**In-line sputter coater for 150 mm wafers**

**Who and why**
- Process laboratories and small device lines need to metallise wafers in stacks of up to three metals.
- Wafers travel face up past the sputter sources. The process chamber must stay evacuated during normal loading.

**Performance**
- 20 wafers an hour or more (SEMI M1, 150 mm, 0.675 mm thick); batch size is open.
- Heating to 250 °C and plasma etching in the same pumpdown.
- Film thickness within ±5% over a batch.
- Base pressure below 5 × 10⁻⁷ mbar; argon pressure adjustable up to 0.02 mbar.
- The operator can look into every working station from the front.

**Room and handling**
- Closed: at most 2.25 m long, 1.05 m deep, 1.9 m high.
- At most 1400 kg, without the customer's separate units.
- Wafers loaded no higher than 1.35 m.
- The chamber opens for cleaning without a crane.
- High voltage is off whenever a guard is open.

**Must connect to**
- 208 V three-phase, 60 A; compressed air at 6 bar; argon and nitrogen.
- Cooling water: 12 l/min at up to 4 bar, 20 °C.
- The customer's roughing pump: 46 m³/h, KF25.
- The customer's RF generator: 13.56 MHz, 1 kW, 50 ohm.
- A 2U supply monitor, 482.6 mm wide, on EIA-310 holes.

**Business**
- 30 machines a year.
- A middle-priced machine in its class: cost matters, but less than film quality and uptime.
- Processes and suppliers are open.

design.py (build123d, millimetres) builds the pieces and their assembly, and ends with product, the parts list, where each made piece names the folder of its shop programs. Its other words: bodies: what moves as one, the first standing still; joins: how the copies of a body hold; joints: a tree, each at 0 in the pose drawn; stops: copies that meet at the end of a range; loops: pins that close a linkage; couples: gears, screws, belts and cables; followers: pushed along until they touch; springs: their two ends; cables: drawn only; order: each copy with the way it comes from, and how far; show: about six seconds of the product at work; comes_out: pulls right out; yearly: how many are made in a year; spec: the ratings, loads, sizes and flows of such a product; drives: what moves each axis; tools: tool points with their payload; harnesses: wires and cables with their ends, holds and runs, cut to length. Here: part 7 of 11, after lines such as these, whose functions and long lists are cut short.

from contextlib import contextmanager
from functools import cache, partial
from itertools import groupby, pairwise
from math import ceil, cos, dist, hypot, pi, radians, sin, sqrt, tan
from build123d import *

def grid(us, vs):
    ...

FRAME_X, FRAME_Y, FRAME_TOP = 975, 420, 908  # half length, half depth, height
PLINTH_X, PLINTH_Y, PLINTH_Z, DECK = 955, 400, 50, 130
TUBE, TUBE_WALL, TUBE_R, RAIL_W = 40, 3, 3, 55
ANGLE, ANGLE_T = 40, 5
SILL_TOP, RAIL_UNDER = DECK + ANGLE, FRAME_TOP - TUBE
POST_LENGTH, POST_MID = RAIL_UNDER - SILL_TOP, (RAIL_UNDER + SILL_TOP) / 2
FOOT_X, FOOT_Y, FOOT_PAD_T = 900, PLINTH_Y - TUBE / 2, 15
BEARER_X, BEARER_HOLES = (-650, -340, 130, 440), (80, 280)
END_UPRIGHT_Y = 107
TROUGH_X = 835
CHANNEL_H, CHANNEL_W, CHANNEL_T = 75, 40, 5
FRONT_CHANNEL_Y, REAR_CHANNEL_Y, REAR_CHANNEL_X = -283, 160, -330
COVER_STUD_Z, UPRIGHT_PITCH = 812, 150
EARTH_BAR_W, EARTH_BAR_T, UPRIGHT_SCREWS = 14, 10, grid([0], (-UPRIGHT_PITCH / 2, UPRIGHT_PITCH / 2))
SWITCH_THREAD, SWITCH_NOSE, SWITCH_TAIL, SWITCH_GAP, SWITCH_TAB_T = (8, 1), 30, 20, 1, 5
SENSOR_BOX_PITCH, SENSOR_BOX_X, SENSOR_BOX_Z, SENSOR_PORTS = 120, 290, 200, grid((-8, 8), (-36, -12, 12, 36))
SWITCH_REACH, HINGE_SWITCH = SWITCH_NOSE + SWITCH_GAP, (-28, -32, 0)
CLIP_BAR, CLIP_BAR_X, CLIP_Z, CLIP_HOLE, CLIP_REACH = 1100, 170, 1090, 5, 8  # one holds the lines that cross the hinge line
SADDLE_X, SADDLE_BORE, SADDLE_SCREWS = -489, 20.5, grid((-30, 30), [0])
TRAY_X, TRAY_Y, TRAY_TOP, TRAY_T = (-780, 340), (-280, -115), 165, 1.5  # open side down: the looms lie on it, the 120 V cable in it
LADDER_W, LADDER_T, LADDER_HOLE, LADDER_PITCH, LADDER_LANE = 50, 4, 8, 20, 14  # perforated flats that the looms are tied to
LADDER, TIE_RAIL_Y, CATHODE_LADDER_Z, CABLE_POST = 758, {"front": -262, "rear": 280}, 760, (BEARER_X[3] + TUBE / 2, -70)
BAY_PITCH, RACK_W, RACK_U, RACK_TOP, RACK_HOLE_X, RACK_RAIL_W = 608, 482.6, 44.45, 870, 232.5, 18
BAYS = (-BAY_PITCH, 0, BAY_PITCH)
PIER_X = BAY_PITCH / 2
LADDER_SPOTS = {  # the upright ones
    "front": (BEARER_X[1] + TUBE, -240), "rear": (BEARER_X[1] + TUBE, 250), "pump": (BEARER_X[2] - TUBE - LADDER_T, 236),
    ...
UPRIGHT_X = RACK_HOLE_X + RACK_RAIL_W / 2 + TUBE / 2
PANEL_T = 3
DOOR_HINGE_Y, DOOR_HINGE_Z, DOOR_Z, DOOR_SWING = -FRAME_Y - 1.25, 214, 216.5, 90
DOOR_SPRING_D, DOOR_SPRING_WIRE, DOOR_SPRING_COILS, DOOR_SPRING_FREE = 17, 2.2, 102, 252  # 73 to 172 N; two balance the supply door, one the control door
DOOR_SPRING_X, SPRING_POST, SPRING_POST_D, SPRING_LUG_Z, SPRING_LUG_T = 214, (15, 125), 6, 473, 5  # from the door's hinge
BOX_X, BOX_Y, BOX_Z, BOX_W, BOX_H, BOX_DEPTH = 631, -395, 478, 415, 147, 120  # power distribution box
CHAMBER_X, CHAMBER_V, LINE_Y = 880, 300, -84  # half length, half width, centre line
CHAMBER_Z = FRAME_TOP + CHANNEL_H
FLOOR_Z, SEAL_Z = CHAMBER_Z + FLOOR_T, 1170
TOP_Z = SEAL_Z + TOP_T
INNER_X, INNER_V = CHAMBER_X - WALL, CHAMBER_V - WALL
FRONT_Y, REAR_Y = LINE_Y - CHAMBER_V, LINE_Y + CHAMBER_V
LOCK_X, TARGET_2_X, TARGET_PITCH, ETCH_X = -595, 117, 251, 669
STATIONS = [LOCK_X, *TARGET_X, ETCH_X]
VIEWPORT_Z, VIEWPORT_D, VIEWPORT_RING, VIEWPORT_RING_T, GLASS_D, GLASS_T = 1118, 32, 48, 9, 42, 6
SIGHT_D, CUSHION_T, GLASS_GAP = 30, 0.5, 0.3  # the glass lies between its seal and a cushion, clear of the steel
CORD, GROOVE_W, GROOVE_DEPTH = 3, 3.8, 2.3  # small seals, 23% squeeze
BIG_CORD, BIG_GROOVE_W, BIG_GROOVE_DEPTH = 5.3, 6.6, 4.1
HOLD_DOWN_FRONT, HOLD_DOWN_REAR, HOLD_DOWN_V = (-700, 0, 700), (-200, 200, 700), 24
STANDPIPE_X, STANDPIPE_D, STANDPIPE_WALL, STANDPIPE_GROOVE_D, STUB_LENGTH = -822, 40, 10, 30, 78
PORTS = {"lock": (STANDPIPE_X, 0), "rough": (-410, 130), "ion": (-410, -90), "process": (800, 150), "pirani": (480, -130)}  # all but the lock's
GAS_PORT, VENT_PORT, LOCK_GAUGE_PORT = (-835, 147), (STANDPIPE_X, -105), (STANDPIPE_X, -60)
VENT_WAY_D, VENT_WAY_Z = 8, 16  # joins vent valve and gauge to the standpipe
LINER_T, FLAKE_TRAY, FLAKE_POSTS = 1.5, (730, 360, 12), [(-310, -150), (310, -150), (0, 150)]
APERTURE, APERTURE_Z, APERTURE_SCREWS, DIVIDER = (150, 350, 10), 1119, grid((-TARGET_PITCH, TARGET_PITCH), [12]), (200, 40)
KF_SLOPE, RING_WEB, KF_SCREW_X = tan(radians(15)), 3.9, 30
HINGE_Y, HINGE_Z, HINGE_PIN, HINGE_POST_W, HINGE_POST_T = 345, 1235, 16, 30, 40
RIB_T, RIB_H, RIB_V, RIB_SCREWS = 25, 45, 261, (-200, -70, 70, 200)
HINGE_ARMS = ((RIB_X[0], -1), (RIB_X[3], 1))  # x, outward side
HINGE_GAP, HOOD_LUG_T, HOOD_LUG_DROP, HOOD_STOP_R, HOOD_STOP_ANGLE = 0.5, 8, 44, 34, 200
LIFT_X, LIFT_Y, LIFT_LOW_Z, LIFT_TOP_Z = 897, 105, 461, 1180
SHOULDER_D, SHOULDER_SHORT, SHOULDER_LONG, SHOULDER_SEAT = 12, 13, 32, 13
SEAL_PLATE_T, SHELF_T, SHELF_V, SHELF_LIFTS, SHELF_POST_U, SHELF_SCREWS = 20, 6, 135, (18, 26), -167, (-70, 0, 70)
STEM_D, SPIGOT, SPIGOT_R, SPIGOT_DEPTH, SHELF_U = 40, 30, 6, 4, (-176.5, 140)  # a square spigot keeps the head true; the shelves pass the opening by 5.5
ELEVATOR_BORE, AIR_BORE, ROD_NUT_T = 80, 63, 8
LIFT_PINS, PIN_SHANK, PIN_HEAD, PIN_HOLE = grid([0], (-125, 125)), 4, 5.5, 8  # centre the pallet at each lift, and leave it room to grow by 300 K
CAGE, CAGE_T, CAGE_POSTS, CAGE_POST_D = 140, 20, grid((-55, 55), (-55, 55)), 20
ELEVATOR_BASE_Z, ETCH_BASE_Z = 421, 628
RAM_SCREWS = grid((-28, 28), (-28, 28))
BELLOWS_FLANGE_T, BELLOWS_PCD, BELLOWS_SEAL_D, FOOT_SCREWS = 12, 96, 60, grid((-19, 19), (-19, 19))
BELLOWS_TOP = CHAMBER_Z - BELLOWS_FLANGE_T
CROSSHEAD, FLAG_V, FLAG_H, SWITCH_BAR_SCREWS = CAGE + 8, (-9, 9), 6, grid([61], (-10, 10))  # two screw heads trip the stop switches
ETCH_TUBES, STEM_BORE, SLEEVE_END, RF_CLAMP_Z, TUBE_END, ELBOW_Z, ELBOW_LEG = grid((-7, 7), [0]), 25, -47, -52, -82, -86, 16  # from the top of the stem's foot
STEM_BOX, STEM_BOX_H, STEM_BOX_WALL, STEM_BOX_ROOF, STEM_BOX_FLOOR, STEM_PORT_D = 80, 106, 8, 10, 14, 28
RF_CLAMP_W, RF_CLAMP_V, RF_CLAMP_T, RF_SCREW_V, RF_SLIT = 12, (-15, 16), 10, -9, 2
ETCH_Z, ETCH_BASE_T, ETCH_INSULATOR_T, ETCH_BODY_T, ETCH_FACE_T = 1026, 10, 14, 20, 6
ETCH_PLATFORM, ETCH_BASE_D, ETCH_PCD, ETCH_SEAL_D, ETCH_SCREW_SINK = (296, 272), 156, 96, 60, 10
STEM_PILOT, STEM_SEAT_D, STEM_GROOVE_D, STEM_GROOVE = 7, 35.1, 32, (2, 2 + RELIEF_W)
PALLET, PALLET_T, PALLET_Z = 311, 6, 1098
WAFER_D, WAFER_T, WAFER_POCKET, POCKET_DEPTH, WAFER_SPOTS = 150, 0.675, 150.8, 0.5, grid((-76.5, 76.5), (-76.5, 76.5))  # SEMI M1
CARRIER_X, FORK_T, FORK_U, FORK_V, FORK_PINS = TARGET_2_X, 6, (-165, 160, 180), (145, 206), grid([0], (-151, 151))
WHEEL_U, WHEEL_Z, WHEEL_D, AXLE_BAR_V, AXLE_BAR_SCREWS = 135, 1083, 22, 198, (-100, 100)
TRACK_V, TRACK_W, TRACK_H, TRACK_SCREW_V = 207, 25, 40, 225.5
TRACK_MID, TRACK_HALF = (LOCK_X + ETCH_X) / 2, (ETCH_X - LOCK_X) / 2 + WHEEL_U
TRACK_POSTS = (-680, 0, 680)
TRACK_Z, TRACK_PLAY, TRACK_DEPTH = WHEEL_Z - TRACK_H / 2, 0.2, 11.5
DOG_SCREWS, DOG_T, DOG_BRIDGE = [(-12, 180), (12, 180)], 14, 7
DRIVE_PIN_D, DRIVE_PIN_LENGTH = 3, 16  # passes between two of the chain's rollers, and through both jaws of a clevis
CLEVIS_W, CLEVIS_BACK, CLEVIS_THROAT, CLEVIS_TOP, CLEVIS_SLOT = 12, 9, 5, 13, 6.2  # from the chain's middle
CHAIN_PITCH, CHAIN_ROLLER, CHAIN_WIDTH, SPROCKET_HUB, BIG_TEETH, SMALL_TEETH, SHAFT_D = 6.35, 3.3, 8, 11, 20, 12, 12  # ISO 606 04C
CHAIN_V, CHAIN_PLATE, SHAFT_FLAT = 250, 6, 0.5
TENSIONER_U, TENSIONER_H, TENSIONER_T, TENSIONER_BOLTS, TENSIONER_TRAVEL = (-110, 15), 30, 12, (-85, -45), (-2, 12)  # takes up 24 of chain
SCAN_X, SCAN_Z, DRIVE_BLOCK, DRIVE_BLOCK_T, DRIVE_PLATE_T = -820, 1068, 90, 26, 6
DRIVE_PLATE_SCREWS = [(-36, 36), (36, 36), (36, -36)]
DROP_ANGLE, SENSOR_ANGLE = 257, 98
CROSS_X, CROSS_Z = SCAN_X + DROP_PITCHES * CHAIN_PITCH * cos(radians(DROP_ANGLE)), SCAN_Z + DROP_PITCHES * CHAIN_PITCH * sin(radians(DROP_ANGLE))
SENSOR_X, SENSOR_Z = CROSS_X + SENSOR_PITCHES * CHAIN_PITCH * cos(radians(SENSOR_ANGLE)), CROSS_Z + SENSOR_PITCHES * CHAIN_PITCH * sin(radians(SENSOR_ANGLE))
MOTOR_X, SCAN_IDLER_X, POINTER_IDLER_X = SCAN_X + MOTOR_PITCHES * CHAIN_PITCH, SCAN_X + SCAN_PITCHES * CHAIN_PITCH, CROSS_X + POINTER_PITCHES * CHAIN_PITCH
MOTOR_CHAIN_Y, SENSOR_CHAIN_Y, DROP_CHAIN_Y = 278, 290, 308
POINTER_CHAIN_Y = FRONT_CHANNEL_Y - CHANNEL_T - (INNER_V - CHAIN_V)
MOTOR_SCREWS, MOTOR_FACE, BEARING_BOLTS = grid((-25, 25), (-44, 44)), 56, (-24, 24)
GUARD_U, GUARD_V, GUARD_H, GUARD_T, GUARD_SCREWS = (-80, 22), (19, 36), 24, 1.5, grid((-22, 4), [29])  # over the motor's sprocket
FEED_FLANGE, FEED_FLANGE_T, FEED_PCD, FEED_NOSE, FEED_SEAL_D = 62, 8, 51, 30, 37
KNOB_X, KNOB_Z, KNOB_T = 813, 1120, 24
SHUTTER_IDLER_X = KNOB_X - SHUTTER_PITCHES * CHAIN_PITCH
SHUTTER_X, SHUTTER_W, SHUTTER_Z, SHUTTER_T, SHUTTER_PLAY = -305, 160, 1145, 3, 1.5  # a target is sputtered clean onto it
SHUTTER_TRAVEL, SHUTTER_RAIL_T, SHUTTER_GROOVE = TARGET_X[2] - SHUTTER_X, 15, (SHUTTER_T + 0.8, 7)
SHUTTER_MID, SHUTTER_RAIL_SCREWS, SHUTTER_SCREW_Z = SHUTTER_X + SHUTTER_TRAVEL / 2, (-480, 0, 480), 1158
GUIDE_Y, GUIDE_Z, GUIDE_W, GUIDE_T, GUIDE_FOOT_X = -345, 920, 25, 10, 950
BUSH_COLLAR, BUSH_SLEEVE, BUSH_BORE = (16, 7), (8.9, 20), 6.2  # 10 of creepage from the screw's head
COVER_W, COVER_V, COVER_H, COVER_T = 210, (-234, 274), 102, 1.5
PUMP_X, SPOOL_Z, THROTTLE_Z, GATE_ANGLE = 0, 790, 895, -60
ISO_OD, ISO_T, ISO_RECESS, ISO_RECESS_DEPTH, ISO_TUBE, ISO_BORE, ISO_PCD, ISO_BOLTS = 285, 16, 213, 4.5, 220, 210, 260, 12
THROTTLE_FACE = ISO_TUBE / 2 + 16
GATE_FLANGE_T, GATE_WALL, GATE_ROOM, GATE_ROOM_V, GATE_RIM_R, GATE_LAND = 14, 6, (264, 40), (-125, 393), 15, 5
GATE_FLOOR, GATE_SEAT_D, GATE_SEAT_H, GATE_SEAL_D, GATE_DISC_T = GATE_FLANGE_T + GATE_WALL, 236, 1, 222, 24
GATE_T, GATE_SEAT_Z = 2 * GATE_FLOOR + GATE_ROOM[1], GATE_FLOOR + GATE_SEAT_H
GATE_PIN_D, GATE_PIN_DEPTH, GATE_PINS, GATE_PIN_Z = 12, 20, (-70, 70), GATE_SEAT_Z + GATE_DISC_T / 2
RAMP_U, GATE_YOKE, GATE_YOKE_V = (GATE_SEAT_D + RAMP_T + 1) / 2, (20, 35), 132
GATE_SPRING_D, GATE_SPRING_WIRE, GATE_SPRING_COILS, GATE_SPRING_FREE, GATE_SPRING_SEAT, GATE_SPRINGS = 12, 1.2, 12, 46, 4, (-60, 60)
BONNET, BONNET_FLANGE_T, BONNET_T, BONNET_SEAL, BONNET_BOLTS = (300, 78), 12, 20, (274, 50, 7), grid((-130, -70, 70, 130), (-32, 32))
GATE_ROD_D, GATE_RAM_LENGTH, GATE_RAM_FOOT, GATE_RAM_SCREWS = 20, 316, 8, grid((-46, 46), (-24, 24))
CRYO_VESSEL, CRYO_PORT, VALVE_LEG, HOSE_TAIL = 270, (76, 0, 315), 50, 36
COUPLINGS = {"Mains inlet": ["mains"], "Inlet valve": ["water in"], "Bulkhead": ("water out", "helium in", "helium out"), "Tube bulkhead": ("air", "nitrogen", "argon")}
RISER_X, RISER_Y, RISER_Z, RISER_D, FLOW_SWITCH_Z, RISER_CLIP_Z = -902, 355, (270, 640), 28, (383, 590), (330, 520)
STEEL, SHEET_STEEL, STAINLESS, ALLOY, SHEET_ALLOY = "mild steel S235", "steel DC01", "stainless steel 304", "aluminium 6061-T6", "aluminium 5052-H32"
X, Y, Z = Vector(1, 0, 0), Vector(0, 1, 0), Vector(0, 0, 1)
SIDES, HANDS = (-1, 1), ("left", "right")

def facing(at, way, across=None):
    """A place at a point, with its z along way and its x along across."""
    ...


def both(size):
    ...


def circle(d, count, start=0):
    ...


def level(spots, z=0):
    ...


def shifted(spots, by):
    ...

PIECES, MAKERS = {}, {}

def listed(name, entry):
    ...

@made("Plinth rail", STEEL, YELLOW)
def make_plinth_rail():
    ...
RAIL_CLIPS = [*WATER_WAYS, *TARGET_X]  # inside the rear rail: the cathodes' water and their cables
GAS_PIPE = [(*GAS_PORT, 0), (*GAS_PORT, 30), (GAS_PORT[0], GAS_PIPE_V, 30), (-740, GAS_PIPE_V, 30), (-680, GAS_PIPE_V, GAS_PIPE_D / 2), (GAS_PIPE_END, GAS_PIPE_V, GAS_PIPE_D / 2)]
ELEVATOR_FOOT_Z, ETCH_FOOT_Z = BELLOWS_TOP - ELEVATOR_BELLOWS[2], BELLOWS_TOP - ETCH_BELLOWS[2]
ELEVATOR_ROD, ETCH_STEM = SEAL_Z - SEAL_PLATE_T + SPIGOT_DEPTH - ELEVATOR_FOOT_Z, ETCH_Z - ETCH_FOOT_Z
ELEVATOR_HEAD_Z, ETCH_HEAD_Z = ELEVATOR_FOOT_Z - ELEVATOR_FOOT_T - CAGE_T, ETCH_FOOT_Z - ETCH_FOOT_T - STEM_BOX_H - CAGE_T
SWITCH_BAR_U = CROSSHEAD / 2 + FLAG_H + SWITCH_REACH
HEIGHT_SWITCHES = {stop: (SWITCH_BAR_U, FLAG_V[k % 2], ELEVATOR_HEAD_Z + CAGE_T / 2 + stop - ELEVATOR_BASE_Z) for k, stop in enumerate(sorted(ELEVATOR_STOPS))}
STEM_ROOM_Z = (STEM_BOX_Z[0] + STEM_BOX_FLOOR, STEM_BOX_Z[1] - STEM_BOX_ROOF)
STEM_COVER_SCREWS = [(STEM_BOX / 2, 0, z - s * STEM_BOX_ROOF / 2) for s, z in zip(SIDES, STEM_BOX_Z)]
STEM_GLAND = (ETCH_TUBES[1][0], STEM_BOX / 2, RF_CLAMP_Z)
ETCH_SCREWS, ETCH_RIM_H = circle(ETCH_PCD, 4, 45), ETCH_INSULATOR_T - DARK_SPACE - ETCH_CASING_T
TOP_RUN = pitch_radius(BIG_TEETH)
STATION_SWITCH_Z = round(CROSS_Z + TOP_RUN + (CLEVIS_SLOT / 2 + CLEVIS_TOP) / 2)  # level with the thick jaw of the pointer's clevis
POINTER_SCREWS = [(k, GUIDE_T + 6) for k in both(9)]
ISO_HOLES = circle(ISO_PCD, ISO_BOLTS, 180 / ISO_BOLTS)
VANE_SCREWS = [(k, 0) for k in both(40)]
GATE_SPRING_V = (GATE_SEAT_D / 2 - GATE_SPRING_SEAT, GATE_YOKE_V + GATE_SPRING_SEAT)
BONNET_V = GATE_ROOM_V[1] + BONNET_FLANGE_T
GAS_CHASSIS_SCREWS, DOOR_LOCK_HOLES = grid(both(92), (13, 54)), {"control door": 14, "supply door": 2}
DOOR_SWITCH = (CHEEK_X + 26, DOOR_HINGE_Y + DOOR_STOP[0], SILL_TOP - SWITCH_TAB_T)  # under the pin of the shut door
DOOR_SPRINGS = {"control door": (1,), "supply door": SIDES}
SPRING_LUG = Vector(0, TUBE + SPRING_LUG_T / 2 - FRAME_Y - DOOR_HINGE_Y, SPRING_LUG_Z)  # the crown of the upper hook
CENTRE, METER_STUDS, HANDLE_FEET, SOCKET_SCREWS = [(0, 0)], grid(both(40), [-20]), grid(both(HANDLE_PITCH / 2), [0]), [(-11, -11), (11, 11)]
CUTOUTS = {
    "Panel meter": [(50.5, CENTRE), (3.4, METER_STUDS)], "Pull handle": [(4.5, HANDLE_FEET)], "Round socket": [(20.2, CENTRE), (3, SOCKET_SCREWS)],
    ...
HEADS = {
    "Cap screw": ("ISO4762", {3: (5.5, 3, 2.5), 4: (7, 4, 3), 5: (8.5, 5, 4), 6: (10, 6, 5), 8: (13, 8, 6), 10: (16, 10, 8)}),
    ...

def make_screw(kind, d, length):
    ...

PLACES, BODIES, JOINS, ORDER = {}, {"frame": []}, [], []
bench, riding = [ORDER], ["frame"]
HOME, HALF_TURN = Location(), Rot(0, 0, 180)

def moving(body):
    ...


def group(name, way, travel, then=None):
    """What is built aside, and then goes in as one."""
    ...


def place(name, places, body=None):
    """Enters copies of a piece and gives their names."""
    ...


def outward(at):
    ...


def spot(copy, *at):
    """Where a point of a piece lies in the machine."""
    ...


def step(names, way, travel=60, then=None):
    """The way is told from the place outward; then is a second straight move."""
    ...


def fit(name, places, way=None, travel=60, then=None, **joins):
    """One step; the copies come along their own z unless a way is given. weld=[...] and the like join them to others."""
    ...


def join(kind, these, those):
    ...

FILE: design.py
def screws(name, spots, way=Z, at=HOME, travel=None, then=None):
    kind, _, size = name.rpartition(" M")
    d, length = map(int, size.split("x"))
    if name not in PIECES:
        listed(name, {"bought": f"{HEADS[kind][0]} M{size}", "material": STAINLESS, "finish": "stainless"})(partial(make_screw, kind, d, length))
    return fit(name, [at * facing(spot, way) for spot in spots], travel=travel or length + 2, then=then)


def spread(at, spots, z=0):
    return [at * Pos(u, v, z) for u, v in spots]


def upright_face(x, y, z):
    return facing((x, y, z), -Y)


UNIT_PARTS = {"Panel meter": ["scale"], "Lit button": ["lens"], "Gauge readout": ["display"]}


def equip(name, at, devices):
    """Fits a panel with all that it carries."""
    sheet, out = fit(name, at), outward(at)
    for device, spots in devices.items():
        places = spread(at, spots)
        if device.endswith("knob"):
            shafts = fit("Potentiometer", places, -out, 20)
            fit("Potentiometer nut", places, travel=20)
            fit(device, places, travel=20, press=shafts)
        elif device == "Toggle switch":
            fit(device, places, -out, 22)
            fit("Switch nut", places, travel=20)
        elif device in COUPLINGS:
            fit(device, places)
            fit("Inlet nut" if device == "Mains inlet" else "Feedthrough nut", [p * facing((0, 0, -PANEL_T), -Z) for p in places], travel=25)
        else:
            bodies = place(device, places)
            step(bodies + [copy for part in UNIT_PARTS.get(device, []) for copy in place(f"{device} {part}", places)], out, 160)
            fixings = [spot for by in CUTOUTS[device][-1][1] for spot in shifted(spots, by)]
            if device == "Round socket":
                screws("Pan screw M3x6", level(fixings, 2.5), Z, at)
            elif len(CUTOUTS[device]) > 1 or device == "Pull handle":
                screws("Pan screw M3x8" if device == "Panel meter" else "Pan screw M4x10", level(fixings, -PANEL_T), -Z, at)
            else:
                join("snap", bodies, sheet)  # breaker, stop button, timer and readouts have a collar or brackets behind the panel
    return sheet


def kf_joint(name, flange, face, turn=0, then=None):
    """Clamps a unit to a KF25 flange; the face's z points away from that flange."""
    middle, out = face * Pos(0, 0, RING_WEB / 2), outward(face)
    with group(f"small ring {len(PLACES.get('Small flange ring', [])) + 1}", out, 10):
        fit("Small flange seal", middle, press=fit("Small flange ring", middle))
    unit = fit(name, face * Pos(0, 0, RING_WEB) * Rot(0, 0, turn), travel=10)
    for part, half in (("Clamp half", middle), ("Clamp fork half", middle * HALF_TURN)):
        fit(part, half, half.y_axis.direction, 35 if then else 28, then, clamp=[*unit, flange])
    return unit


def foreline_tail(valve, clamp_turn=0, then=None):
    kf_joint("Hose tail", *valve, PLACES["Roughing valve"][-1] * facing((VALVE_LEG, 0, VALVE_LEG), X) * Rot(0, 0, clamp_turn), then=then)


def keyed(name, at, way, then=None, flat=0):
    """A sprocket or knob, with the set screw that holds it on its shaft."""
    wheel = fit(name, at, way, 25 if then else 40, then)
    screws("Set screw M4x4", [(SHAFT_D / 2 - flat + 4, 0, 7)], X, at)
    return wheel


def on_shaft(x, y, z, hub=1, angle=0):
    """A place on a shaft that lies along y: hub is the way that its z points, angle that of its x above the machine's."""
    return facing((x, y, z), Y * hub, Vector(cos(radians(angle)), 0, sin(radians(angle))))


SETTLED = Pos(0, 0, -0.05)  # a long chain's weight takes up the play of its rollers in the sprockets


def hang_chain(name, at, how="opened"):
    bench[-1].append({"put": place(name, at), "in_place": how})


def sense(duties, places, then=None):
    SWITCHES.update(zip(duties, fit("Proximity switch", places, travel=SWITCH_REACH, then=then)))


def sensor_box(at):
    fit("Sensor box", at)
    screws("Pan screw M4x8", level(grid([0], both(SENSOR_BOX_PITCH / 2)), 3), Z, at)


LADDERS = {}  # by where they stand
SWITCHES = {}  # by what they sense: a cover, a station's x or a height of the elevator
VALVE_ISLAND, EARTH_BAR = [upright_face(x, FRAME_Y - TUBE, POST_MID + UPRIGHT_PITCH / 2) for x in both(PIER_X)]
CLIP_FACE = upright_face(CLIP_BAR_X, HINGE_Y - HINGE_POST_T / 2, CLIP_Z)
RAIL_FACE = upright_face(0, FRAME_Y - RAIL_W, RAIL_UNDER + TUBE / 2)
SKIDS = [Pos((a + b) / 2, sum(BEARER_HOLES) / 2, DECK) for a, b in (BEARER_X[:2], BEARER_X[2:])]  # transformer, power pack


def build_frame():
    """MIG welded in a jig, then painted."""
    along_y, turns = Rot(0, 0, 90), (HOME, HALF_TURN)
    plinth = fit("Plinth rail", [Pos(0, s * FOOT_Y, PLINTH_Z) * Rot(0, 0, 90 + 90 * s) for s in SIDES])
    for turn in turns:
        fit("Plinth end", turn * Pos(TUBE / 2 - PLINTH_X, 0, PLINTH_Z) * Rot(0, 0, -90), travel=100, weld=plinth)
    bearers = fit("Floor bearer", [Pos(x, 0, DECK) * along_y for x in BEARER_X], weld=plinth)
    fit("Fan duct", SKIDS[0] * Pos(0, 0, -TUBE), weld=bearers[:2])
    for s, rail in zip(SIDES, plinth):
        fit("Foot pad", [Pos(x, s * FOOT_Y, PLINTH_Z) for x in both(FOOT_X)], -Z, 20, weld=[rail])
    sills = fit("Long sill", [turn * Pos(0, -FRAME_Y, DECK) for turn in turns], weld=plinth)
    end_sills = [fit("End sill", turn * Pos(-FRAME_X, 0, DECK) * Rot(0, 0, -90), weld=[*sills, end])[0] for turn, end in zip(turns, ("Plinth end-1", "Plinth end-2"))]
    corners = [(-1, -1, HOME), (1, -1, Rot(0, 180, 0)), (-1, 1, Rot(180, 0, 0)), (1, 1, HALF_TURN)]
    by_side = lambda pair: [pair[t > 0] for _, t, _ in corners]
    gussets = fit("Gusset", [Pos(s * (FRAME_X - ANGLE), t * (FRAME_Y - ANGLE), DECK + ANGLE_T / 2) * turn for s, t, turn in corners], Z, weld=by_side(plinth))
    cable_tray = fit("Cable tray", HOME, weld=bearers[:3])
    fit("Wire trough", Pos(TROUGH_X, 0, DECK + ANGLE_T), weld=gussets[1::2])
    posts = fit("Corner post", [Pos(s * FRAME_X, t * FRAME_Y, POST_MID) * turn for s, t, turn in corners], Z, weld=by_side(sills))
    front = fit("Upright", [Pos(x + k, TUBE / 2 - FRAME_Y, POST_MID) for x in BAYS for k in both(UPRIGHT_X)], weld=sills[:1])
    rear = fit("Upright", [Pos(x, FRAME_Y - TUBE / 2, POST_MID) for x in both(PIER_X)], weld=sills[1:])
    ends = fit("End upright", [Pos(s * (FRAME_X - TUBE / 2), END_UPRIGHT_Y, POST_MID) * turn for s, turn in zip(SIDES, turns)], weld=end_sills)
    fit("Rack rail", [Pos(x + k, -FRAME_Y, POST_MID) for x in BAYS for k in both(RACK_HOLE_X)], -Y, weld=front)  # stitched
    fit("Box shelf", Pos(BAY_PITCH, BOX_Y, BOX_Z), Y, weld=front[4:])
    fit("Riser bracket", [Pos(RISER_X, RISER_Y, z) for z in RISER_CLIP_Z], X, weld=posts[2:3])
    for s, end in zip(SIDES, ends):
        fit("Lift bracket", facing((s * (LIFT_X + SHOULDER_SHORT / 2), LIFT_Y, LIFT_LOW_Z), X * -s, Y * -s), weld=[end])
    rails = fit("Long top rail", [turn * Pos(0, -FRAME_Y, RAIL_UNDER) for turn in turns])
    join("weld", posts + front + rear, by_side(rails) + rails[:1] * 6 + rails[1:] * 2)
    end_rails = [fit("End top rail", turn * Pos(-FRAME_X, 0, RAIL_UNDER) * Rot(0, 0, -90), weld=[*rails, end, *posts[k::2]])[0] for k, (turn, end) in enumerate(zip(turns, ends))]
    cross = [fit("Cross rail", Pos(x, 0, RAIL_UNDER) * along_y, weld=rails)[0] for x in both(PIER_X)]
    fit("Guide rest", [Pos(x, GUIDE_Y, FRAME_TOP) for x in both(PIER_X)], weld=cross)
    fit("Front channel", Pos(0, FRONT_CHANNEL_Y, FRAME_TOP) * HALF_TURN, weld=end_rails + cross)
    fit("Rear channel", Pos(0, REAR_CHANNEL_Y, FRAME_TOP), weld=end_rails[1:] + cross)
    pivots = [LOCK_X, *[x - s * (RIB_T / 2 + HINGE_GAP + HINGE_POST_W / 2) for x, s in HINGE_ARMS]]
    hinge_posts = fit("Hinge post", [Pos(x, HINGE_Y, HINGE_Z) for x in pivots], weld=rails[1:])
    fit("Clip bar", CLIP_FACE, weld=hinge_posts[1:])
    under = RAIL_UNDER - LADDER_T  # a clip bar and a ladder, end to end, make each tie rail
    bars = fit("Clip bar", [Pos(-LADDER / 2, y, under) for y in TIE_RAIL_Y.values()], -Z, 20, weld=end_rails[:1])
    join("weld", bars, cross[:1])
    join("weld", bars, fit("Cable ladder", [Pos(CLIP_BAR / 2, y, under) for y in TIE_RAIL_Y.values()], -Z, 20, weld=end_rails[1:]))
    for name, foot, seats in (
            ("front", under - LADDER, [bearers[1], bars[0]]), ("rear", under - LADDER, [bearers[1], bars[1]]), ("pump", under - LADDER, [bearers[2], bars[1]]),
            ("transformer", RAIL_UNDER - LADDER, [bearers[1], cross[0]]), ("left", DECK + ANGLE_T, [gussets[2], bars[1]]), ("right", TRAY_TOP, [*cable_tray, cross[1]])):
        LADDERS[name], = fit("Cable ladder", facing((*LADDER_SPOTS[name], foot + LADDER / 2), X, Z), -X if name == "pump" else X, 20, weld=seats)
    LADDERS["cathodes"], = fit("Cable ladder", upright_face(0, FRAME_Y - TUBE, CATHODE_LADDER_Z), travel=20, weld=rear)
    fit("Upright", Pos(*CABLE_POST, DECK + POST_LENGTH / 2), travel=20, weld=bearers[3:])  # carries the cables behind the distribution box
    fit("Valance", [Pos(x, -FRAME_Y, RACK_TOP - 3) for x in BAYS], -Y, weld=rails[:1])
    fit("Cover bracket", [Pos(s * (FRAME_X + 3), t * (FRAME_Y - 19), FRAME_TOP) * Rot(0, 0, s * 90) for s, t, _ in corners], weld=by_side(rails))
    for name, x, post in zip(("Hinge bush", "Float bush", "Float bush"), pivots, hinge_posts):
        fit(name, facing((x, HINGE_Y, HINGE_Z), -X), X, 35, press=[post])
    for k, at in enumerate(spread(HOME, grid(both(FOOT_X), both(FOOT_Y))), 1):
        with group(f"foot {k}", -Z, 70):
            fit("Levelling foot", at)
            fit("Foot nut", at * Pos(0, 0, PLINTH_Z - FOOT_PAD_T - 8), travel=75)
    tab = Pos(pivots[1], HINGE_Y, TOP_Z - SWITCH_REACH)  # under the hinge arm
    fit("Hinge switch tab", tab, -Y, weld=hinge_posts[1:2])
    sense(["top plate"], tab * facing(HINGE_SWITCH, -Z))
    tabs = [Pos(x, 0, 0) * Pos(DOOR_SWITCH) for x in BAYS[:2]]
    fit("Door switch tab", tabs, Y, 25, Z * 60, weld=front[1:4:2])
    lugs = [Pos(x + s * DOOR_SPRING_X, DOOR_HINGE_Y, DOOR_HINGE_Z + DOOR_SPRING_WIRE / 2) * Pos(SPRING_LUG) * Rot(0, 0, 90 - 90 * s) for x, sides in zip(BAYS, DOOR_SPRINGS.values()) for s in sides]
    fit("Spring lug", lugs, Y, weld=front[1:4])
    sense(DOOR_LOCK_HOLES, [tab * Rot(180, 0, 0) for tab in tabs], X * -30)
    sense(STATIONS, [facing((x, FRONT_CHANNEL_Y, STATION_SWITCH_Z), Y) for x in STATIONS])
    for y in (FRONT_CHANNEL_Y, REAR_CHANNEL_Y + CHANNEL_T):
        sensor_box(facing((SENSOR_BOX_X, y, FRAME_TOP + CHANNEL_H / 2), Y, Z))
    fit("Cable clip", spread(RAIL_FACE, grid(RAIL_CLIPS, [0])), travel=12, snap=rails[1:])
    saddle = facing((SADDLE_X, FRAME_Y, RAIL_UNDER + TUBE / 2), Y)
    fit("Cable saddle", saddle)
    screws("Pan screw M4x8", level(SADDLE_SCREWS, 4), Z, saddle)
    fit("Earth bar", EARTH_BAR)
    screws("Hex bolt M6x20", level(UPRIGHT_SCREWS, EARTH_BAR_T), Z, EARTH_BAR)
    for s in SIDES:
        fit("Cover stud", [facing((s * FRAME_X, y, COVER_STUD_Z), X * s) for y in both(FRAME_Y - ANGLE / 2)])


LINE, TOP = Pos(0, LINE_Y, 0), Pos(0, LINE_Y, TOP_Z)
SCAN_FACE, KNOB_FACE = on_shaft(SCAN_X, REAR_Y + DRIVE_BLOCK_T, SCAN_Z), on_shaft(KNOB_X, FRONT_Y, KNOB_Z, -1)
THROTTLE = on_shaft(PUMP_X, LINE_Y + THROTTLE_FACE, THROTTLE_Z)
STUB_Z, GATE_Z = CHAMBER_Z - STUB_LENGTH, SPOOL_Z - RING_WEB - GATE_T
GATE = LINE * Pos(PUMP_X, 0, GATE_Z) * Rot(0, 0, GATE_ANGLE)
PORT_UNITS = {"lock": ("Roughing valve", 30), "rough": ("Roughing valve", 0), "ion": ("Ion gauge", 0), "process": ("Capacitance gauge", 0), "pirani": ("Pirani gauge", 0)}  # and their turn
SUNK, BIG_SUNK = GROOVE_DEPTH - CORD / 2, BIG_GROOVE_DEPTH - BIG_CORD / 2  # a cord's middle below its groove's face


def build_chamber():
    """Welded, fitted with its valves and gauges and leak tested on a stand, then craned onto the frame."""
    with group("chamber", Z, 600):
        floor = fit("Chamber floor", LINE * Pos(0, 0, CHAMBER_Z))
        fit("Vent way plug", LINE * upright_face(STANDPIPE_X, -INNER_V, CHAMBER_Z + VENT_WAY_Z), weld=floor)
        with group("gas pipe", Z, 60):
            pipe = fit("Gas pipe", LINE * Pos(0, 0, FLOOR_Z), weld=floor)
            fit("Vent way plug", LINE * Pos(0, 0, FLOOR_Z) * facing(GAS_PIPE[-1], X), weld=pipe)
        ends = fit("End wall", [LINE * turn * Pos(-CHAMBER_X, 0, CHAMBER_Z) for turn in (HOME, HALF_TURN)], weld=floor)
        standpipe = fit("Standpipe", LINE * Pos(STANDPIPE_X, 0, SEAL_Z), weld=floor)
        front = fit("Front wall", Pos(0, FRONT_Y, CHAMBER_Z), -Y, weld=floor + ends)
        rear = fit("Rear wall", Pos(0, REAR_Y, CHAMBER_Z), Y, weld=floor + ends)
        fit("Drive block", SCAN_FACE, weld=rear)
        stubs = fit("Port stub", spread(LINE, PORTS.values(), STUB_Z), -Z, weld=floor)
        spool = fit("Pump spool", LINE * Pos(PUMP_X, 0, SPOOL_Z), -Z, weld=floor)
        fit("Pump flange", LINE * Pos(PUMP_X, 0, SPOOL_Z), -Z, weld=spool)
        fit("Throttle boss", THROTTLE, weld=spool)
        sealed_unit("Throttle actuator case", "Throttle actuator shaft", "throttle", THROTTLE, 200)
        with moving("throttle"):
            vane = facing((PUMP_X + 2, LINE_Y, THROTTLE_Z), X)
            fit("Throttle vane", vane, Z, 400)
            screws("Pan screw M4x8", level(VANE_SCREWS, 2), Z, vane)
        fit("Lock gauge", LINE * facing((*LOCK_GAUGE_PORT, CHAMBER_Z), -Z), travel=20)
        for stub, (port, (x, v)) in zip(stubs, PORTS.items()):
            unit, turn = PORT_UNITS[port]
            fitted = kf_joint(unit, stub, facing((x, LINE_Y + v, STUB_Z), -Z, Y), turn)
            if unit == "Roughing valve":
                foreline_tail(fitted, 90)
        fit("Gas valve", [LINE * facing(at, -Z) for at in level((GAS_PORT, VENT_PORT), CHAMBER_Z)], travel=20)
    for s, xs, y in zip(SIDES, (HOLD_DOWN_FRONT, HOLD_DOWN_REAR), (FRONT_CHANNEL_Y, REAR_CHANNEL_Y)):
        screws("Hex bolt M8x16", level(grid(xs, [y + s * HOLD_DOWN_V]), CHAMBER_Z - CHANNEL_T), -Z, then=Y * s * CHANNEL_W)
    windows = [upright_face(x, FRONT_Y, VIEWPORT_Z) for x in STATIONS]
    fit("Port seal", [at * Pos(0, 0, -VIEWPORT_RING_T - CUSHION_T - GLASS_T - SUNK) for at in windows])
    fit("Viewport glass", [at * Pos(0, 0, -VIEWPORT_RING_T - CUSHION_T) for at in windows])
    fit("Viewport cushion", [at * Pos(0, 0, -VIEWPORT_RING_T) for at in windows])
    fit("Viewport ring", windows)
    fit("Main seal", LINE * Pos(0, 0, SEAL_Z - BIG_SUNK), rests=front + rear + ends)
    fit("Standpipe seal", LINE * Pos(STANDPIPE_X, 0, SEAL_Z - SUNK), press=standpipe)


def sealed_unit(case, shaft, body, face, travel):
    fit("Port seal", face * Pos(0, 0, SUNK))
    step(place(case, face) + place(shaft, face, body), outward(face), travel)
    screws("Cap screw M5x16", level(circle(FEED_PCD, 4, 45), FEED_FLANGE_T), Z, face)


def build_lift(name, x, stem, foot_z, head_z, base_z):
    """Bellows, stem, guide cage and cylinder under the chamber's floor."""
    axis, body, below_rails = LINE * Pos(x, 0, 0), name.lower(), CHAMBER_Z - RAIL_UNDER + 20
    with group(body + " bellows", -Z, 300):
        flange = fit("Bellows flange", axis * Pos(0, 0, CHAMBER_Z))
        fit(name + " bellows", axis * facing((0, 0, BELLOWS_TOP), -Z), weld=flange)
        with moving(body):
            foot = axis * Pos(0, 0, foot_z)
            fit(stem, foot, -Z, 280)
            if body == "etch":
                fit("Stem box", foot, -Z)
                for u in sorted({u for u, _ in FOOT_SCREWS}):
                    screws("Cap screw M6x20", level([at for at in FOOT_SCREWS if at[0] == u], STEM_ROOM_Z[1]), -Z, foot, then=X * STEM_BOX)
        fit("Flange seal", axis * Pos(0, 0, CHAMBER_Z - SUNK), travel=200)
    screws("Cap screw M6x20", level(circle(BELLOWS_PCD, 4), BELLOWS_TOP), -Z, axis, below_rails)
    fit(name + " post", spread(axis, CAGE_POSTS[1::2], CHAMBER_Z), -Z, below_rails)
    with moving(body):
        with group(body + " crosshead", -Z, head_z - base_z + 25):
            head = fit("Crosshead", axis * Pos(0, 0, head_z))
            fit("Guide bush", spread(axis, CAGE_POSTS, head_z), press=head)
        screws("Cap screw M6x30", level(FOOT_SCREWS, head_z), -Z, axis, below_rails)
    with group(body + " cylinder", -Z, 40):  # from the front, before the front posts
        step(place(name + " cylinder barrel", axis * Pos(0, 0, base_z)) + place(name + " cylinder rod", axis * Pos(0, 0, head_z), body), Z)
        if body == "elevator":
            with moving(body):
                fit("Foot nut", axis * Pos(0, 0, head_z - ROD_NUT_T), travel=30)
    fit(name + " post", spread(axis, CAGE_POSTS[::2], CHAMBER_Z), -Z, max(below_rails, CHAMBER_Z - head_z + 25))
    fit("Cage plate", axis * Pos(0, 0, base_z), -Z)
    screws("Cap screw M10x40", level(CAGE_POSTS, base_z - CAGE_T), -Z, axis)
    screws("Cap screw M8x35", level(RAM_SCREWS, base_z - CAGE_T), -Z, axis)


def build_stations():
    build_lift("Elevator", LOCK_X, "Elevator rod", ELEVATOR_FOOT_Z, ELEVATOR_HEAD_Z, ELEVATOR_BASE_Z)
    with moving("elevator"):
        screws("Cap screw M6x16", [(LOCK_X + CROSSHEAD / 2, v, ELEVATOR_HEAD_Z + CAGE_T / 2) for v in FLAG_V], X, LINE)
    at = LINE * Pos(LOCK_X, 0, ELEVATOR_BASE_Z)
    with group("stop switches", X, 30, Z * -200):
        fit("Switch bar", at)
        sense([("height", stop) for stop in HEIGHT_SWITCHES], [at * facing(seat, X) for seat in HEIGHT_SWITCHES.values()])
        sensor_box(at * facing((SWITCH_BAR_U, 0, SENSOR_BOX_Z), X))
    screws("Cap screw M6x16", level(SWITCH_BAR_SCREWS, SWITCH_TAB_T), Z, at, then=X * 25)
    with moving("elevator"):
        at = LINE * Pos(LOCK_X, 0, SEAL_Z)
        fit("Rod seal", at * Pos(0, 0, SUNK + SPIGOT_DEPTH - SEAL_PLATE_T))
        fit("Lock seal", at * Pos(0, 0, -BIG_SUNK), snap=fit("Seal plate", at))
        screws("Cap screw M10x40", level(CENTRE), Z, at)
        for spacer, lift in zip(("Lower shelf spacer", "Upper shelf spacer"), SHELF_LIFTS):
            fit(spacer, at * Pos(SHELF_POST_U, 0, 0))
            shelf = fit("Elevator shelf", at * Pos(0, 0, lift))
            at = at * Pos(0, 0, lift + SHELF_T)
            fit("Pallet pin", spread(at, LIFT_PINS), press=shelf)
        screws("Cap screw M6x65", level(grid([SHELF_POST_U], SHELF_SCREWS)), Z, at)
        fit("Pallet", at, rests=shelf)
    build_lift("Etch", ETCH_X, "Etch stem", ETCH_FOOT_Z, ETCH_HEAD_Z, ETCH_BASE_Z)
    foot = LINE * Pos(ETCH_X, 0, ETCH_FOOT_Z)
    with moving("etch"):
        fit("Stem grommet", foot * Pos(0, STEM_BOX / 2, ELBOW_Z), Y, 20, press=["Stem box-1"])
        fit("Cable gland", foot * facing(STEM_GLAND, Y), travel=10)
        fit("Stem sleeve", foot, travel=200)
        fit("Stem seal", foot * Pos(0, 0, ETCH_STEM + sum(STEM_GROOVE) / 2), snap=["Etch stem-1"])
        at = LINE * Pos(ETCH_X, 0, ETCH_Z + ETCH_BASE_T)
        with group("etch base", Z, 200):
            fit("Etch casing", at * Pos(0, 0, ETCH_RIM_H), weld=fit("Etch base", at * Pos(0, 0, -ETCH_BASE_T)))
        fit("Stem nut", at)
        fit("Flange seal", at * Pos(0, 0, -SUNK))
        fit("Etch insulator", at)
        fit("Flange seal", at * Pos(0, 0, ETCH_INSULATOR_T + SUNK))
        with group("cooled platform", Z, 260):
            platform, top = fit("Etch platform", at * Pos(0, 0, ETCH_INSULATOR_T)), at * Pos(0, 0, ETCH_INSULATOR_T + ETCH_BODY_T)
            tubes = fit("Etch tube", spread(foot, ETCH_TUBES), -Z, braze=platform)
            fit("Pallet pin", spread(top, LIFT_PINS, ETCH_FACE_T), press=fit("Etch face", top, braze=platform))
        fit("Insulating bush", spread(top, ETCH_SCREWS, -ETCH_SCREW_SINK))
        screws("Cap screw M6x40", level(ETCH_SCREWS, BUSH_COLLAR[1] - ETCH_SCREW_SINK), Z, top, 60)
        clamp = foot * Pos(*ETCH_TUBES[1], RF_CLAMP_Z)
        fit("RF clamp", clamp, -Z, 38, X * STEM_BOX, clamp=tubes[1:])
        screws("Pan screw M4x16", [(RF_CLAMP_W / 2, RF_SCREW_V, 0)], X, clamp, 50)
        for at, tube in zip(spread(foot, ETCH_TUBES, ELBOW_Z), tubes):
            fit("Tube elbow", at, -Z, 13, X * STEM_BOX, press=[tube])


def shut_stem_box():
    foot = LINE * Pos(ETCH_X, 0, ETCH_FOOT_Z)
    with moving("etch"):  # once the hood's RF cable is on its clamp
        fit("Stem box cover", foot, X)
        screws("Pan screw M4x10", STEM_COVER_SCREWS, X, foot * Pos(COVER_T, 0, 0), 60)

def build_transport():
    posts = grid([TRACK_MID + x for x in TRACK_POSTS], both(TRACK_SCREW_V))
    fit("Track post", spread(LINE, posts, FLOOR_Z), travel=180)
    liner = LINE * Pos(TARGET_2_X, 0, TRACK_Z)
    fit("Track post", spread(liner, FLAKE_POSTS, FLOOR_Z - TRACK_Z), travel=180)
    fit("Flake tray", liner, travel=180)
    screws("Cap screw M6x65", level(FLAKE_POSTS, LINER_T), Z, liner)
    at = LINE * Pos(CARRIER_X, 0, PALLET_Z)
    with group("track and carrier", Z, 200):
        with moving("carrier"):
            fork = fit("Carrier fork", at)
            fit("Pallet pin", spread(at, FORK_PINS), press=fork)
            for s in SIDES:
                bar = fit("Axle bar", at * Pos(0, s * AXLE_BAR_V, WHEEL_Z - PALLET_Z), -Z)
                hubs = [at * facing((u, s * (TRACK_V + 8), WHEEL_Z - PALLET_Z), Y * s) for u in both(WHEEL_U)]
                for hub in hubs:
                    with group(f"wheel {len(PLACES.get('Wheel axle', [])) + 1}", Y * s, 30):
                        fit("Carrier wheel", hub, Y * -s, 30, press=fit("Wheel axle", hub, press=bar))
            screws("Cap screw M5x16", level(grid(AXLE_BAR_SCREWS, both(AXLE_BAR_V))), Z, at)
        for s, turn in ((1, HOME), (-1, HALF_TURN)):
            fit("Track rail", LINE * Pos(TRACK_MID, s * TRACK_V, WHEEL_Z) * turn, Y * s)
    screws("Cap screw M6x100", level(posts, TRACK_Z + TRACK_H - 6), Z, LINE)
    with moving("carrier"):
        with group("chain dog", Z, 100):
            clevis = fit("Chain clevis", LINE * Pos(CARRIER_X, CHAIN_V, SCAN_Z + TOP_RUN), Y, weld=fit("Chain dog", at * Pos(0, CHAIN_V, 0)))
        screws("Cap screw M5x20", level(DOG_SCREWS, DOG_T), Z, at)
    with moving("pallet"):
        fit("Wafer", spread(at, WAFER_SPOTS, PALLET_T - POCKET_DEPTH), rests=fit("Pallet", at))
    hang_chain("Scan chain", SETTLED * on_shaft(SCAN_X, LINE_Y + CHAIN_V, SCAN_Z))
    pin_chain("carrier", clevis, Z)
    at = LINE * Pos(TARGET_2_X, 0, APERTURE_Z)
    fit("Aperture shield", at, travel=80)
    screws("Pan screw M5x10", [(u, INNER_V - LINER_T, v) for u, v in APERTURE_SCREWS], -Y, at)
    with group("shutter", Z, 60):
        with moving("shutter"):
            clevis = fit("Chain clevis", LINE * facing((SHUTTER_X + (SHUTTER_W + CLEVIS_W) / 2, -CHAIN_V, KNOB_Z + TOP_RUN), -Z), weld=fit("Shutter", LINE * Pos(SHUTTER_X, 0, SHUTTER_Z)))
        for s, turn in zip(SIDES, (HOME, HALF_TURN)):
            fit("Shutter rail", LINE * Pos(SHUTTER_MID, s * INNER_V, SHUTTER_Z) * turn, Y * s)
    for s in SIDES:
        screws("Cap screw M5x25", [(SHUTTER_MID + x, s * (INNER_V - SHUTTER_RAIL_T), SHUTTER_SCREW_Z) for x in SHUTTER_RAIL_SCREWS], Y * -s, LINE)
    hang_chain("Shutter chain", SETTLED * on_shaft(SHUTTER_IDLER_X, LINE_Y - CHAIN_V, KNOB_Z))
    pin_chain("shutter", clevis, Z)


def idler(body, x, wall_y, z, hub):
    seat = on_shaft(x, wall_y, z, -hub, 90 - 90 * hub)
    fit("Chain tensioner", seat, travel=40)
    screws("Hex bolt M6x20", level(grid(TENSIONER_BOLTS, [0]), TENSIONER_T), Z, seat, 40)
    with moving(body):
        fit("Idler sprocket", on_shaft(x, wall_y - hub * (INNER_V - CHAIN_V), z, hub), Y * -hub, 40)
    fit("Idler screw", seat * Pos(0, 0, TENSIONER_T), travel=45)


def pin_chain(body, clevis, way, then=None):
    with moving(body):
        fit("Drive pin", Pos(spot(*clevis, 0, 0, 0) - Z * DRIVE_PIN_LENGTH / 2), way, DRIVE_PIN_LENGTH + (2 if then else 6), then, press=clevis)


def build_chain_drives():
    """Motor to feedthrough; from there the carrier's chain inside, and outside the cross shaft for pointer and potentiometer."""
    plate_y = REAR_Y + DRIVE_BLOCK_T
    fit("Drive plate", upright_face(SCAN_X, plate_y, SCAN_Z), Y, 40)
    screws("Cap screw M6x16", [(SCAN_X + u, plate_y + DRIVE_PLATE_T, SCAN_Z + v) for u, v in DRIVE_PLATE_SCREWS], Y)
    sealed_unit("Scan feedthrough housing", "Scan feedthrough shaft", "scan shaft", SCAN_FACE, 100)
    with moving("scan shaft"):
        keyed("Large sprocket", on_shaft(SCAN_X, LINE_Y + CHAIN_V, SCAN_Z), -Y, flat=SHAFT_FLAT)
        keyed("Small sprocket", on_shaft(SCAN_X, MOTOR_CHAIN_Y, SCAN_Z), Y, flat=SHAFT_FLAT)
        keyed("Small sprocket", on_shaft(SCAN_X, DROP_CHAIN_Y, SCAN_Z, -1, DROP_ANGLE), Y)
    idler("scan idler", SCAN_IDLER_X, LINE_Y + INNER_V, SCAN_Z, 1)
    motor = on_shaft(MOTOR_X, REAR_Y, SCAN_Z)
    step(place("Scan motor case", motor) + place("Scan motor shaft", motor, "scan motor"), Z, 200)
    screws("Cap screw M6x16", level(MOTOR_SCREWS, 6), Z, motor, 70, Z * 12)
    with moving("scan motor"):
        keyed("Small sprocket", on_shaft(MOTOR_X, MOTOR_CHAIN_Y, SCAN_Z), Y, Z * -60, SHAFT_FLAT)
    bearings = (on_shaft(CROSS_X, FRONT_CHANNEL_Y, CROSS_Z), on_shaft(CROSS_X, plate_y, CROSS_Z, -1))
    for at in bearings:
        step(place("Flange bearing housing", at) + place("Flange bearing insert", at * HALF_TURN, "cross shaft"), outward(at), 40)
        screws("Hex bolt M6x12", level(grid(BEARING_BOLTS, [0]), 7), Z, at, 40)
    with moving("cross shaft"):
        fit("Cross shaft", on_shaft(CROSS_X, POINTER_CHAIN_Y - 3, CROSS_Z), travel=700)
        for at in bearings:
            screws("Set screw M4x4", [(-SHAFT_D / 2 - 4, 0, 21)], -X, at)
        keyed("Large sprocket", on_shaft(CROSS_X, POINTER_CHAIN_Y, CROSS_Z, 1, 180), -Y)
        keyed("Small sprocket", on_shaft(CROSS_X, SENSOR_CHAIN_Y, CROSS_Z, -1, SENSOR_ANGLE + 90), Y)
        keyed("Small sprocket", on_shaft(CROSS_X, DROP_CHAIN_Y, CROSS_Z, -1, DROP_ANGLE - 90), Y)
    sensor = on_shaft(SENSOR_X, plate_y + DRIVE_PLATE_T, SENSOR_Z)
    step(place("Position potentiometer case", sensor) + place("Position potentiometer shaft", sensor, "position sensor"), Y)
    with moving("position sensor"):
        keyed("Small sprocket", on_shaft(SENSOR_X, SENSOR_CHAIN_Y, SENSOR_Z, -1, SENSOR_ANGLE + 90), Y)
    idler("pointer idler", POINTER_IDLER_X, FRONT_CHANNEL_Y - CHANNEL_T, CROSS_Z, 1)
    sealed_unit("Shutter feedthrough housing", "Shutter feedthrough shaft", "shutter knob", KNOB_FACE, 70)
    with moving("shutter knob"):
        keyed("Large sprocket", on_shaft(KNOB_X, LINE_Y - CHAIN_V, KNOB_Z, -1, 90), Y)
        fit("Knob face", KNOB_FACE * Pos(0, 0, 69), glue=keyed("Shutter knob", KNOB_FACE * Pos(0, 0, 46), -Y))
    idler("shutter idler", SHUTTER_IDLER_X, LINE_Y - INNER_V, KNOB_Z, -1)
    feet = grid(both(GUIDE_FOOT_X), [GUIDE_Y])
    fit("Guide foot", spread(HOME, feet, FRAME_TOP))
    at = Pos(CARRIER_X, GUIDE_Y, GUIDE_Z)
    with group("pointer guide", -Y, 130):
        fit("Guide bar", Pos(0, GUIDE_Y, GUIDE_Z))
        with moving("pointer"):
            fit("Pointer slide", at, X, 900)
            with group("pointer", Z, 60):
                clevis = fit("Chain clevis", Pos(CARRIER_X, POINTER_CHAIN_Y, CROSS_Z + TOP_RUN), Y, weld=fit("Pointer", at))
            screws("Pan screw M3x8", [(-1, y, z) for y, z in POINTER_SCREWS], -X, at)
    screws("Cap screw M6x40", level(feet, FRAME_TOP - TUBE_WALL), -Z, travel=80)
    fit("Guide nut", spread(HOME, feet, GUIDE_Z + GUIDE_T), travel=25)
    hang_chain("Motor chain", on_shaft(SCAN_X, MOTOR_CHAIN_Y, SCAN_Z))
    guard = motor * Pos(0, 0, MOTOR_FACE)
    fit("Chain guard", guard, X, GUARD_U[1] - GUARD_U[0])
    screws("Pan screw M4x8", level(GUARD_SCREWS, GUARD_T), Z, guard)
    hang_chain("Drop chain", on_shaft(SCAN_X, DROP_CHAIN_Y, SCAN_Z, 1, DROP_ANGLE))
    hang_chain("Sensor chain", on_shaft(CROSS_X, SENSOR_CHAIN_Y, CROSS_Z, 1, SENSOR_ANGLE))
    hang_chain("Pointer chain", SETTLED * on_shaft(CROSS_X, POINTER_CHAIN_Y, CROSS_Z))
    pin_chain("pointer", clevis, -Z, X * -40)


def pump_ring(z):
    at = LINE * Pos(PUMP_X, 0, z - RING_WEB / 2)
    with group(f"pump ring {len(PLACES.get('Pump ring', [])) + 1}", -Z, 20):
        fit("Pump seal", at, press=fit("Pump ring", at))


def flange_bolts(z, way):
    for s in SIDES:  # six from the front, six from behind
        screws("Hex bolt M10x30", [(PUMP_X + u, v, z) for u, v in ISO_HOLES if s * v > 0], way, LINE, then=X * 9)


def build_gate_valve():
    """The body is welded; then bonnet, cylinder, ramps and disc go in through its open end as one."""
    along, across, middle = GATE.y_axis.direction, GATE.x_axis.direction, GATE * Pos(0, 0, GATE_T / 2)
    mouth, walls = middle * facing((0, BONNET_V, 0), Y), []
    rim = fit("Gate rim", middle)
    for name, face in (("lower", GATE), ("upper", GATE * Pos(0, 0, GATE_T) * Rot(0, 180, 0))):
        with group(name + " gate wall", -outward(face), 30):
            walls += fit("Gate wall", face * Pos(0, 0, GATE_FLANGE_T), weld=fit("Gate flange", face) + rim)
    fit("Bonnet flange", mouth, weld=rim + walls)
    with group("gate works", along, BONNET_V - GATE_ROOM_V[0] + 10):
        fit("Gate bonnet", mouth)
        fit("Bonnet seal", mouth * Pos(0, 0, SUNK), -along)
        fit("Rod seal", mouth * Pos(0, 0, BONNET_T - GROOVE_W / 2))
        rod = middle * facing((0, GATE_YOKE_V + GATE_YOKE[0], 0), -Y)
        step(place("Gate cylinder barrel", mouth * Pos(0, 0, BONNET_T)) + place("Gate cylinder rod", rod, "gate"), along, 300)
        screws("Cap screw M6x16", level(GATE_RAM_SCREWS, BONNET_T + GATE_RAM_FOOT), Z, mouth)
        with moving("gate"):
            fit("Gate yoke", middle * Pos(0, GATE_YOKE_V, 0), -along)
            fit("Gate spring", [GATE * facing((u, GATE_SPRING_V[1], GATE_PIN_Z), -Y) for u in GATE_SPRINGS])
        with moving("gate disc"):
            disc = fit("Gate disc", GATE * Pos(0, 0, GATE_SEAT_Z), -along)
            fit("Gate seal", GATE * Pos(0, 0, GATE_SEAT_Z + BIG_SUNK), -Z, snap=disc)
            for s in SIDES:
                fit("Gate pin", [GATE * facing((s * (GATE_SEAT_D / 2 - GATE_PIN_DEPTH), v, GATE_PIN_Z), X * s) for v in GATE_PINS], press=disc)
        with moving("gate"):
            for s in SIDES:
                fit("Gate ramp", middle * Pos(s * RAMP_U, 0, 0), across * s)
            screws("Cap screw M6x30", level(grid(both(RAMP_U), [GATE_YOKE_V + GATE_YOKE[0]])), Y, middle)
    screws("Cap screw M6x30", level(BONNET_BOLTS, BONNET_T), Z, mouth)


def build_pumping():
    pump_ring(SPOOL_Z)
    with group("gate valve", -Z, 60, GATE.y_axis.direction.rotate(Axis.Z, 7) * 1100):
        build_gate_valve()
    ORDER[-1]["turn"] = {"at": [PUMP_X, LINE_Y, GATE_Z], "axis": list(Z), "angle": 7}  # it comes in lengthwise from the right rear
    flange_bolts(SPOOL_Z + ISO_T, Z)
    pump_ring(GATE_Z)
    pump = facing((PUMP_X, LINE_Y, GATE_Z - RING_WEB), -Z)
    vessel, = fit("Cryopump vessel", pump, -Z, 10)
    flange_bolts(GATE_Z - RING_WEB - ISO_T, -Z)
    aside = X * 150  # the clamps come in beside the cold head
    foreline_tail(kf_joint("Roughing valve", vessel, pump * Pos(CRYO_PORT), -90, aside), then=aside)
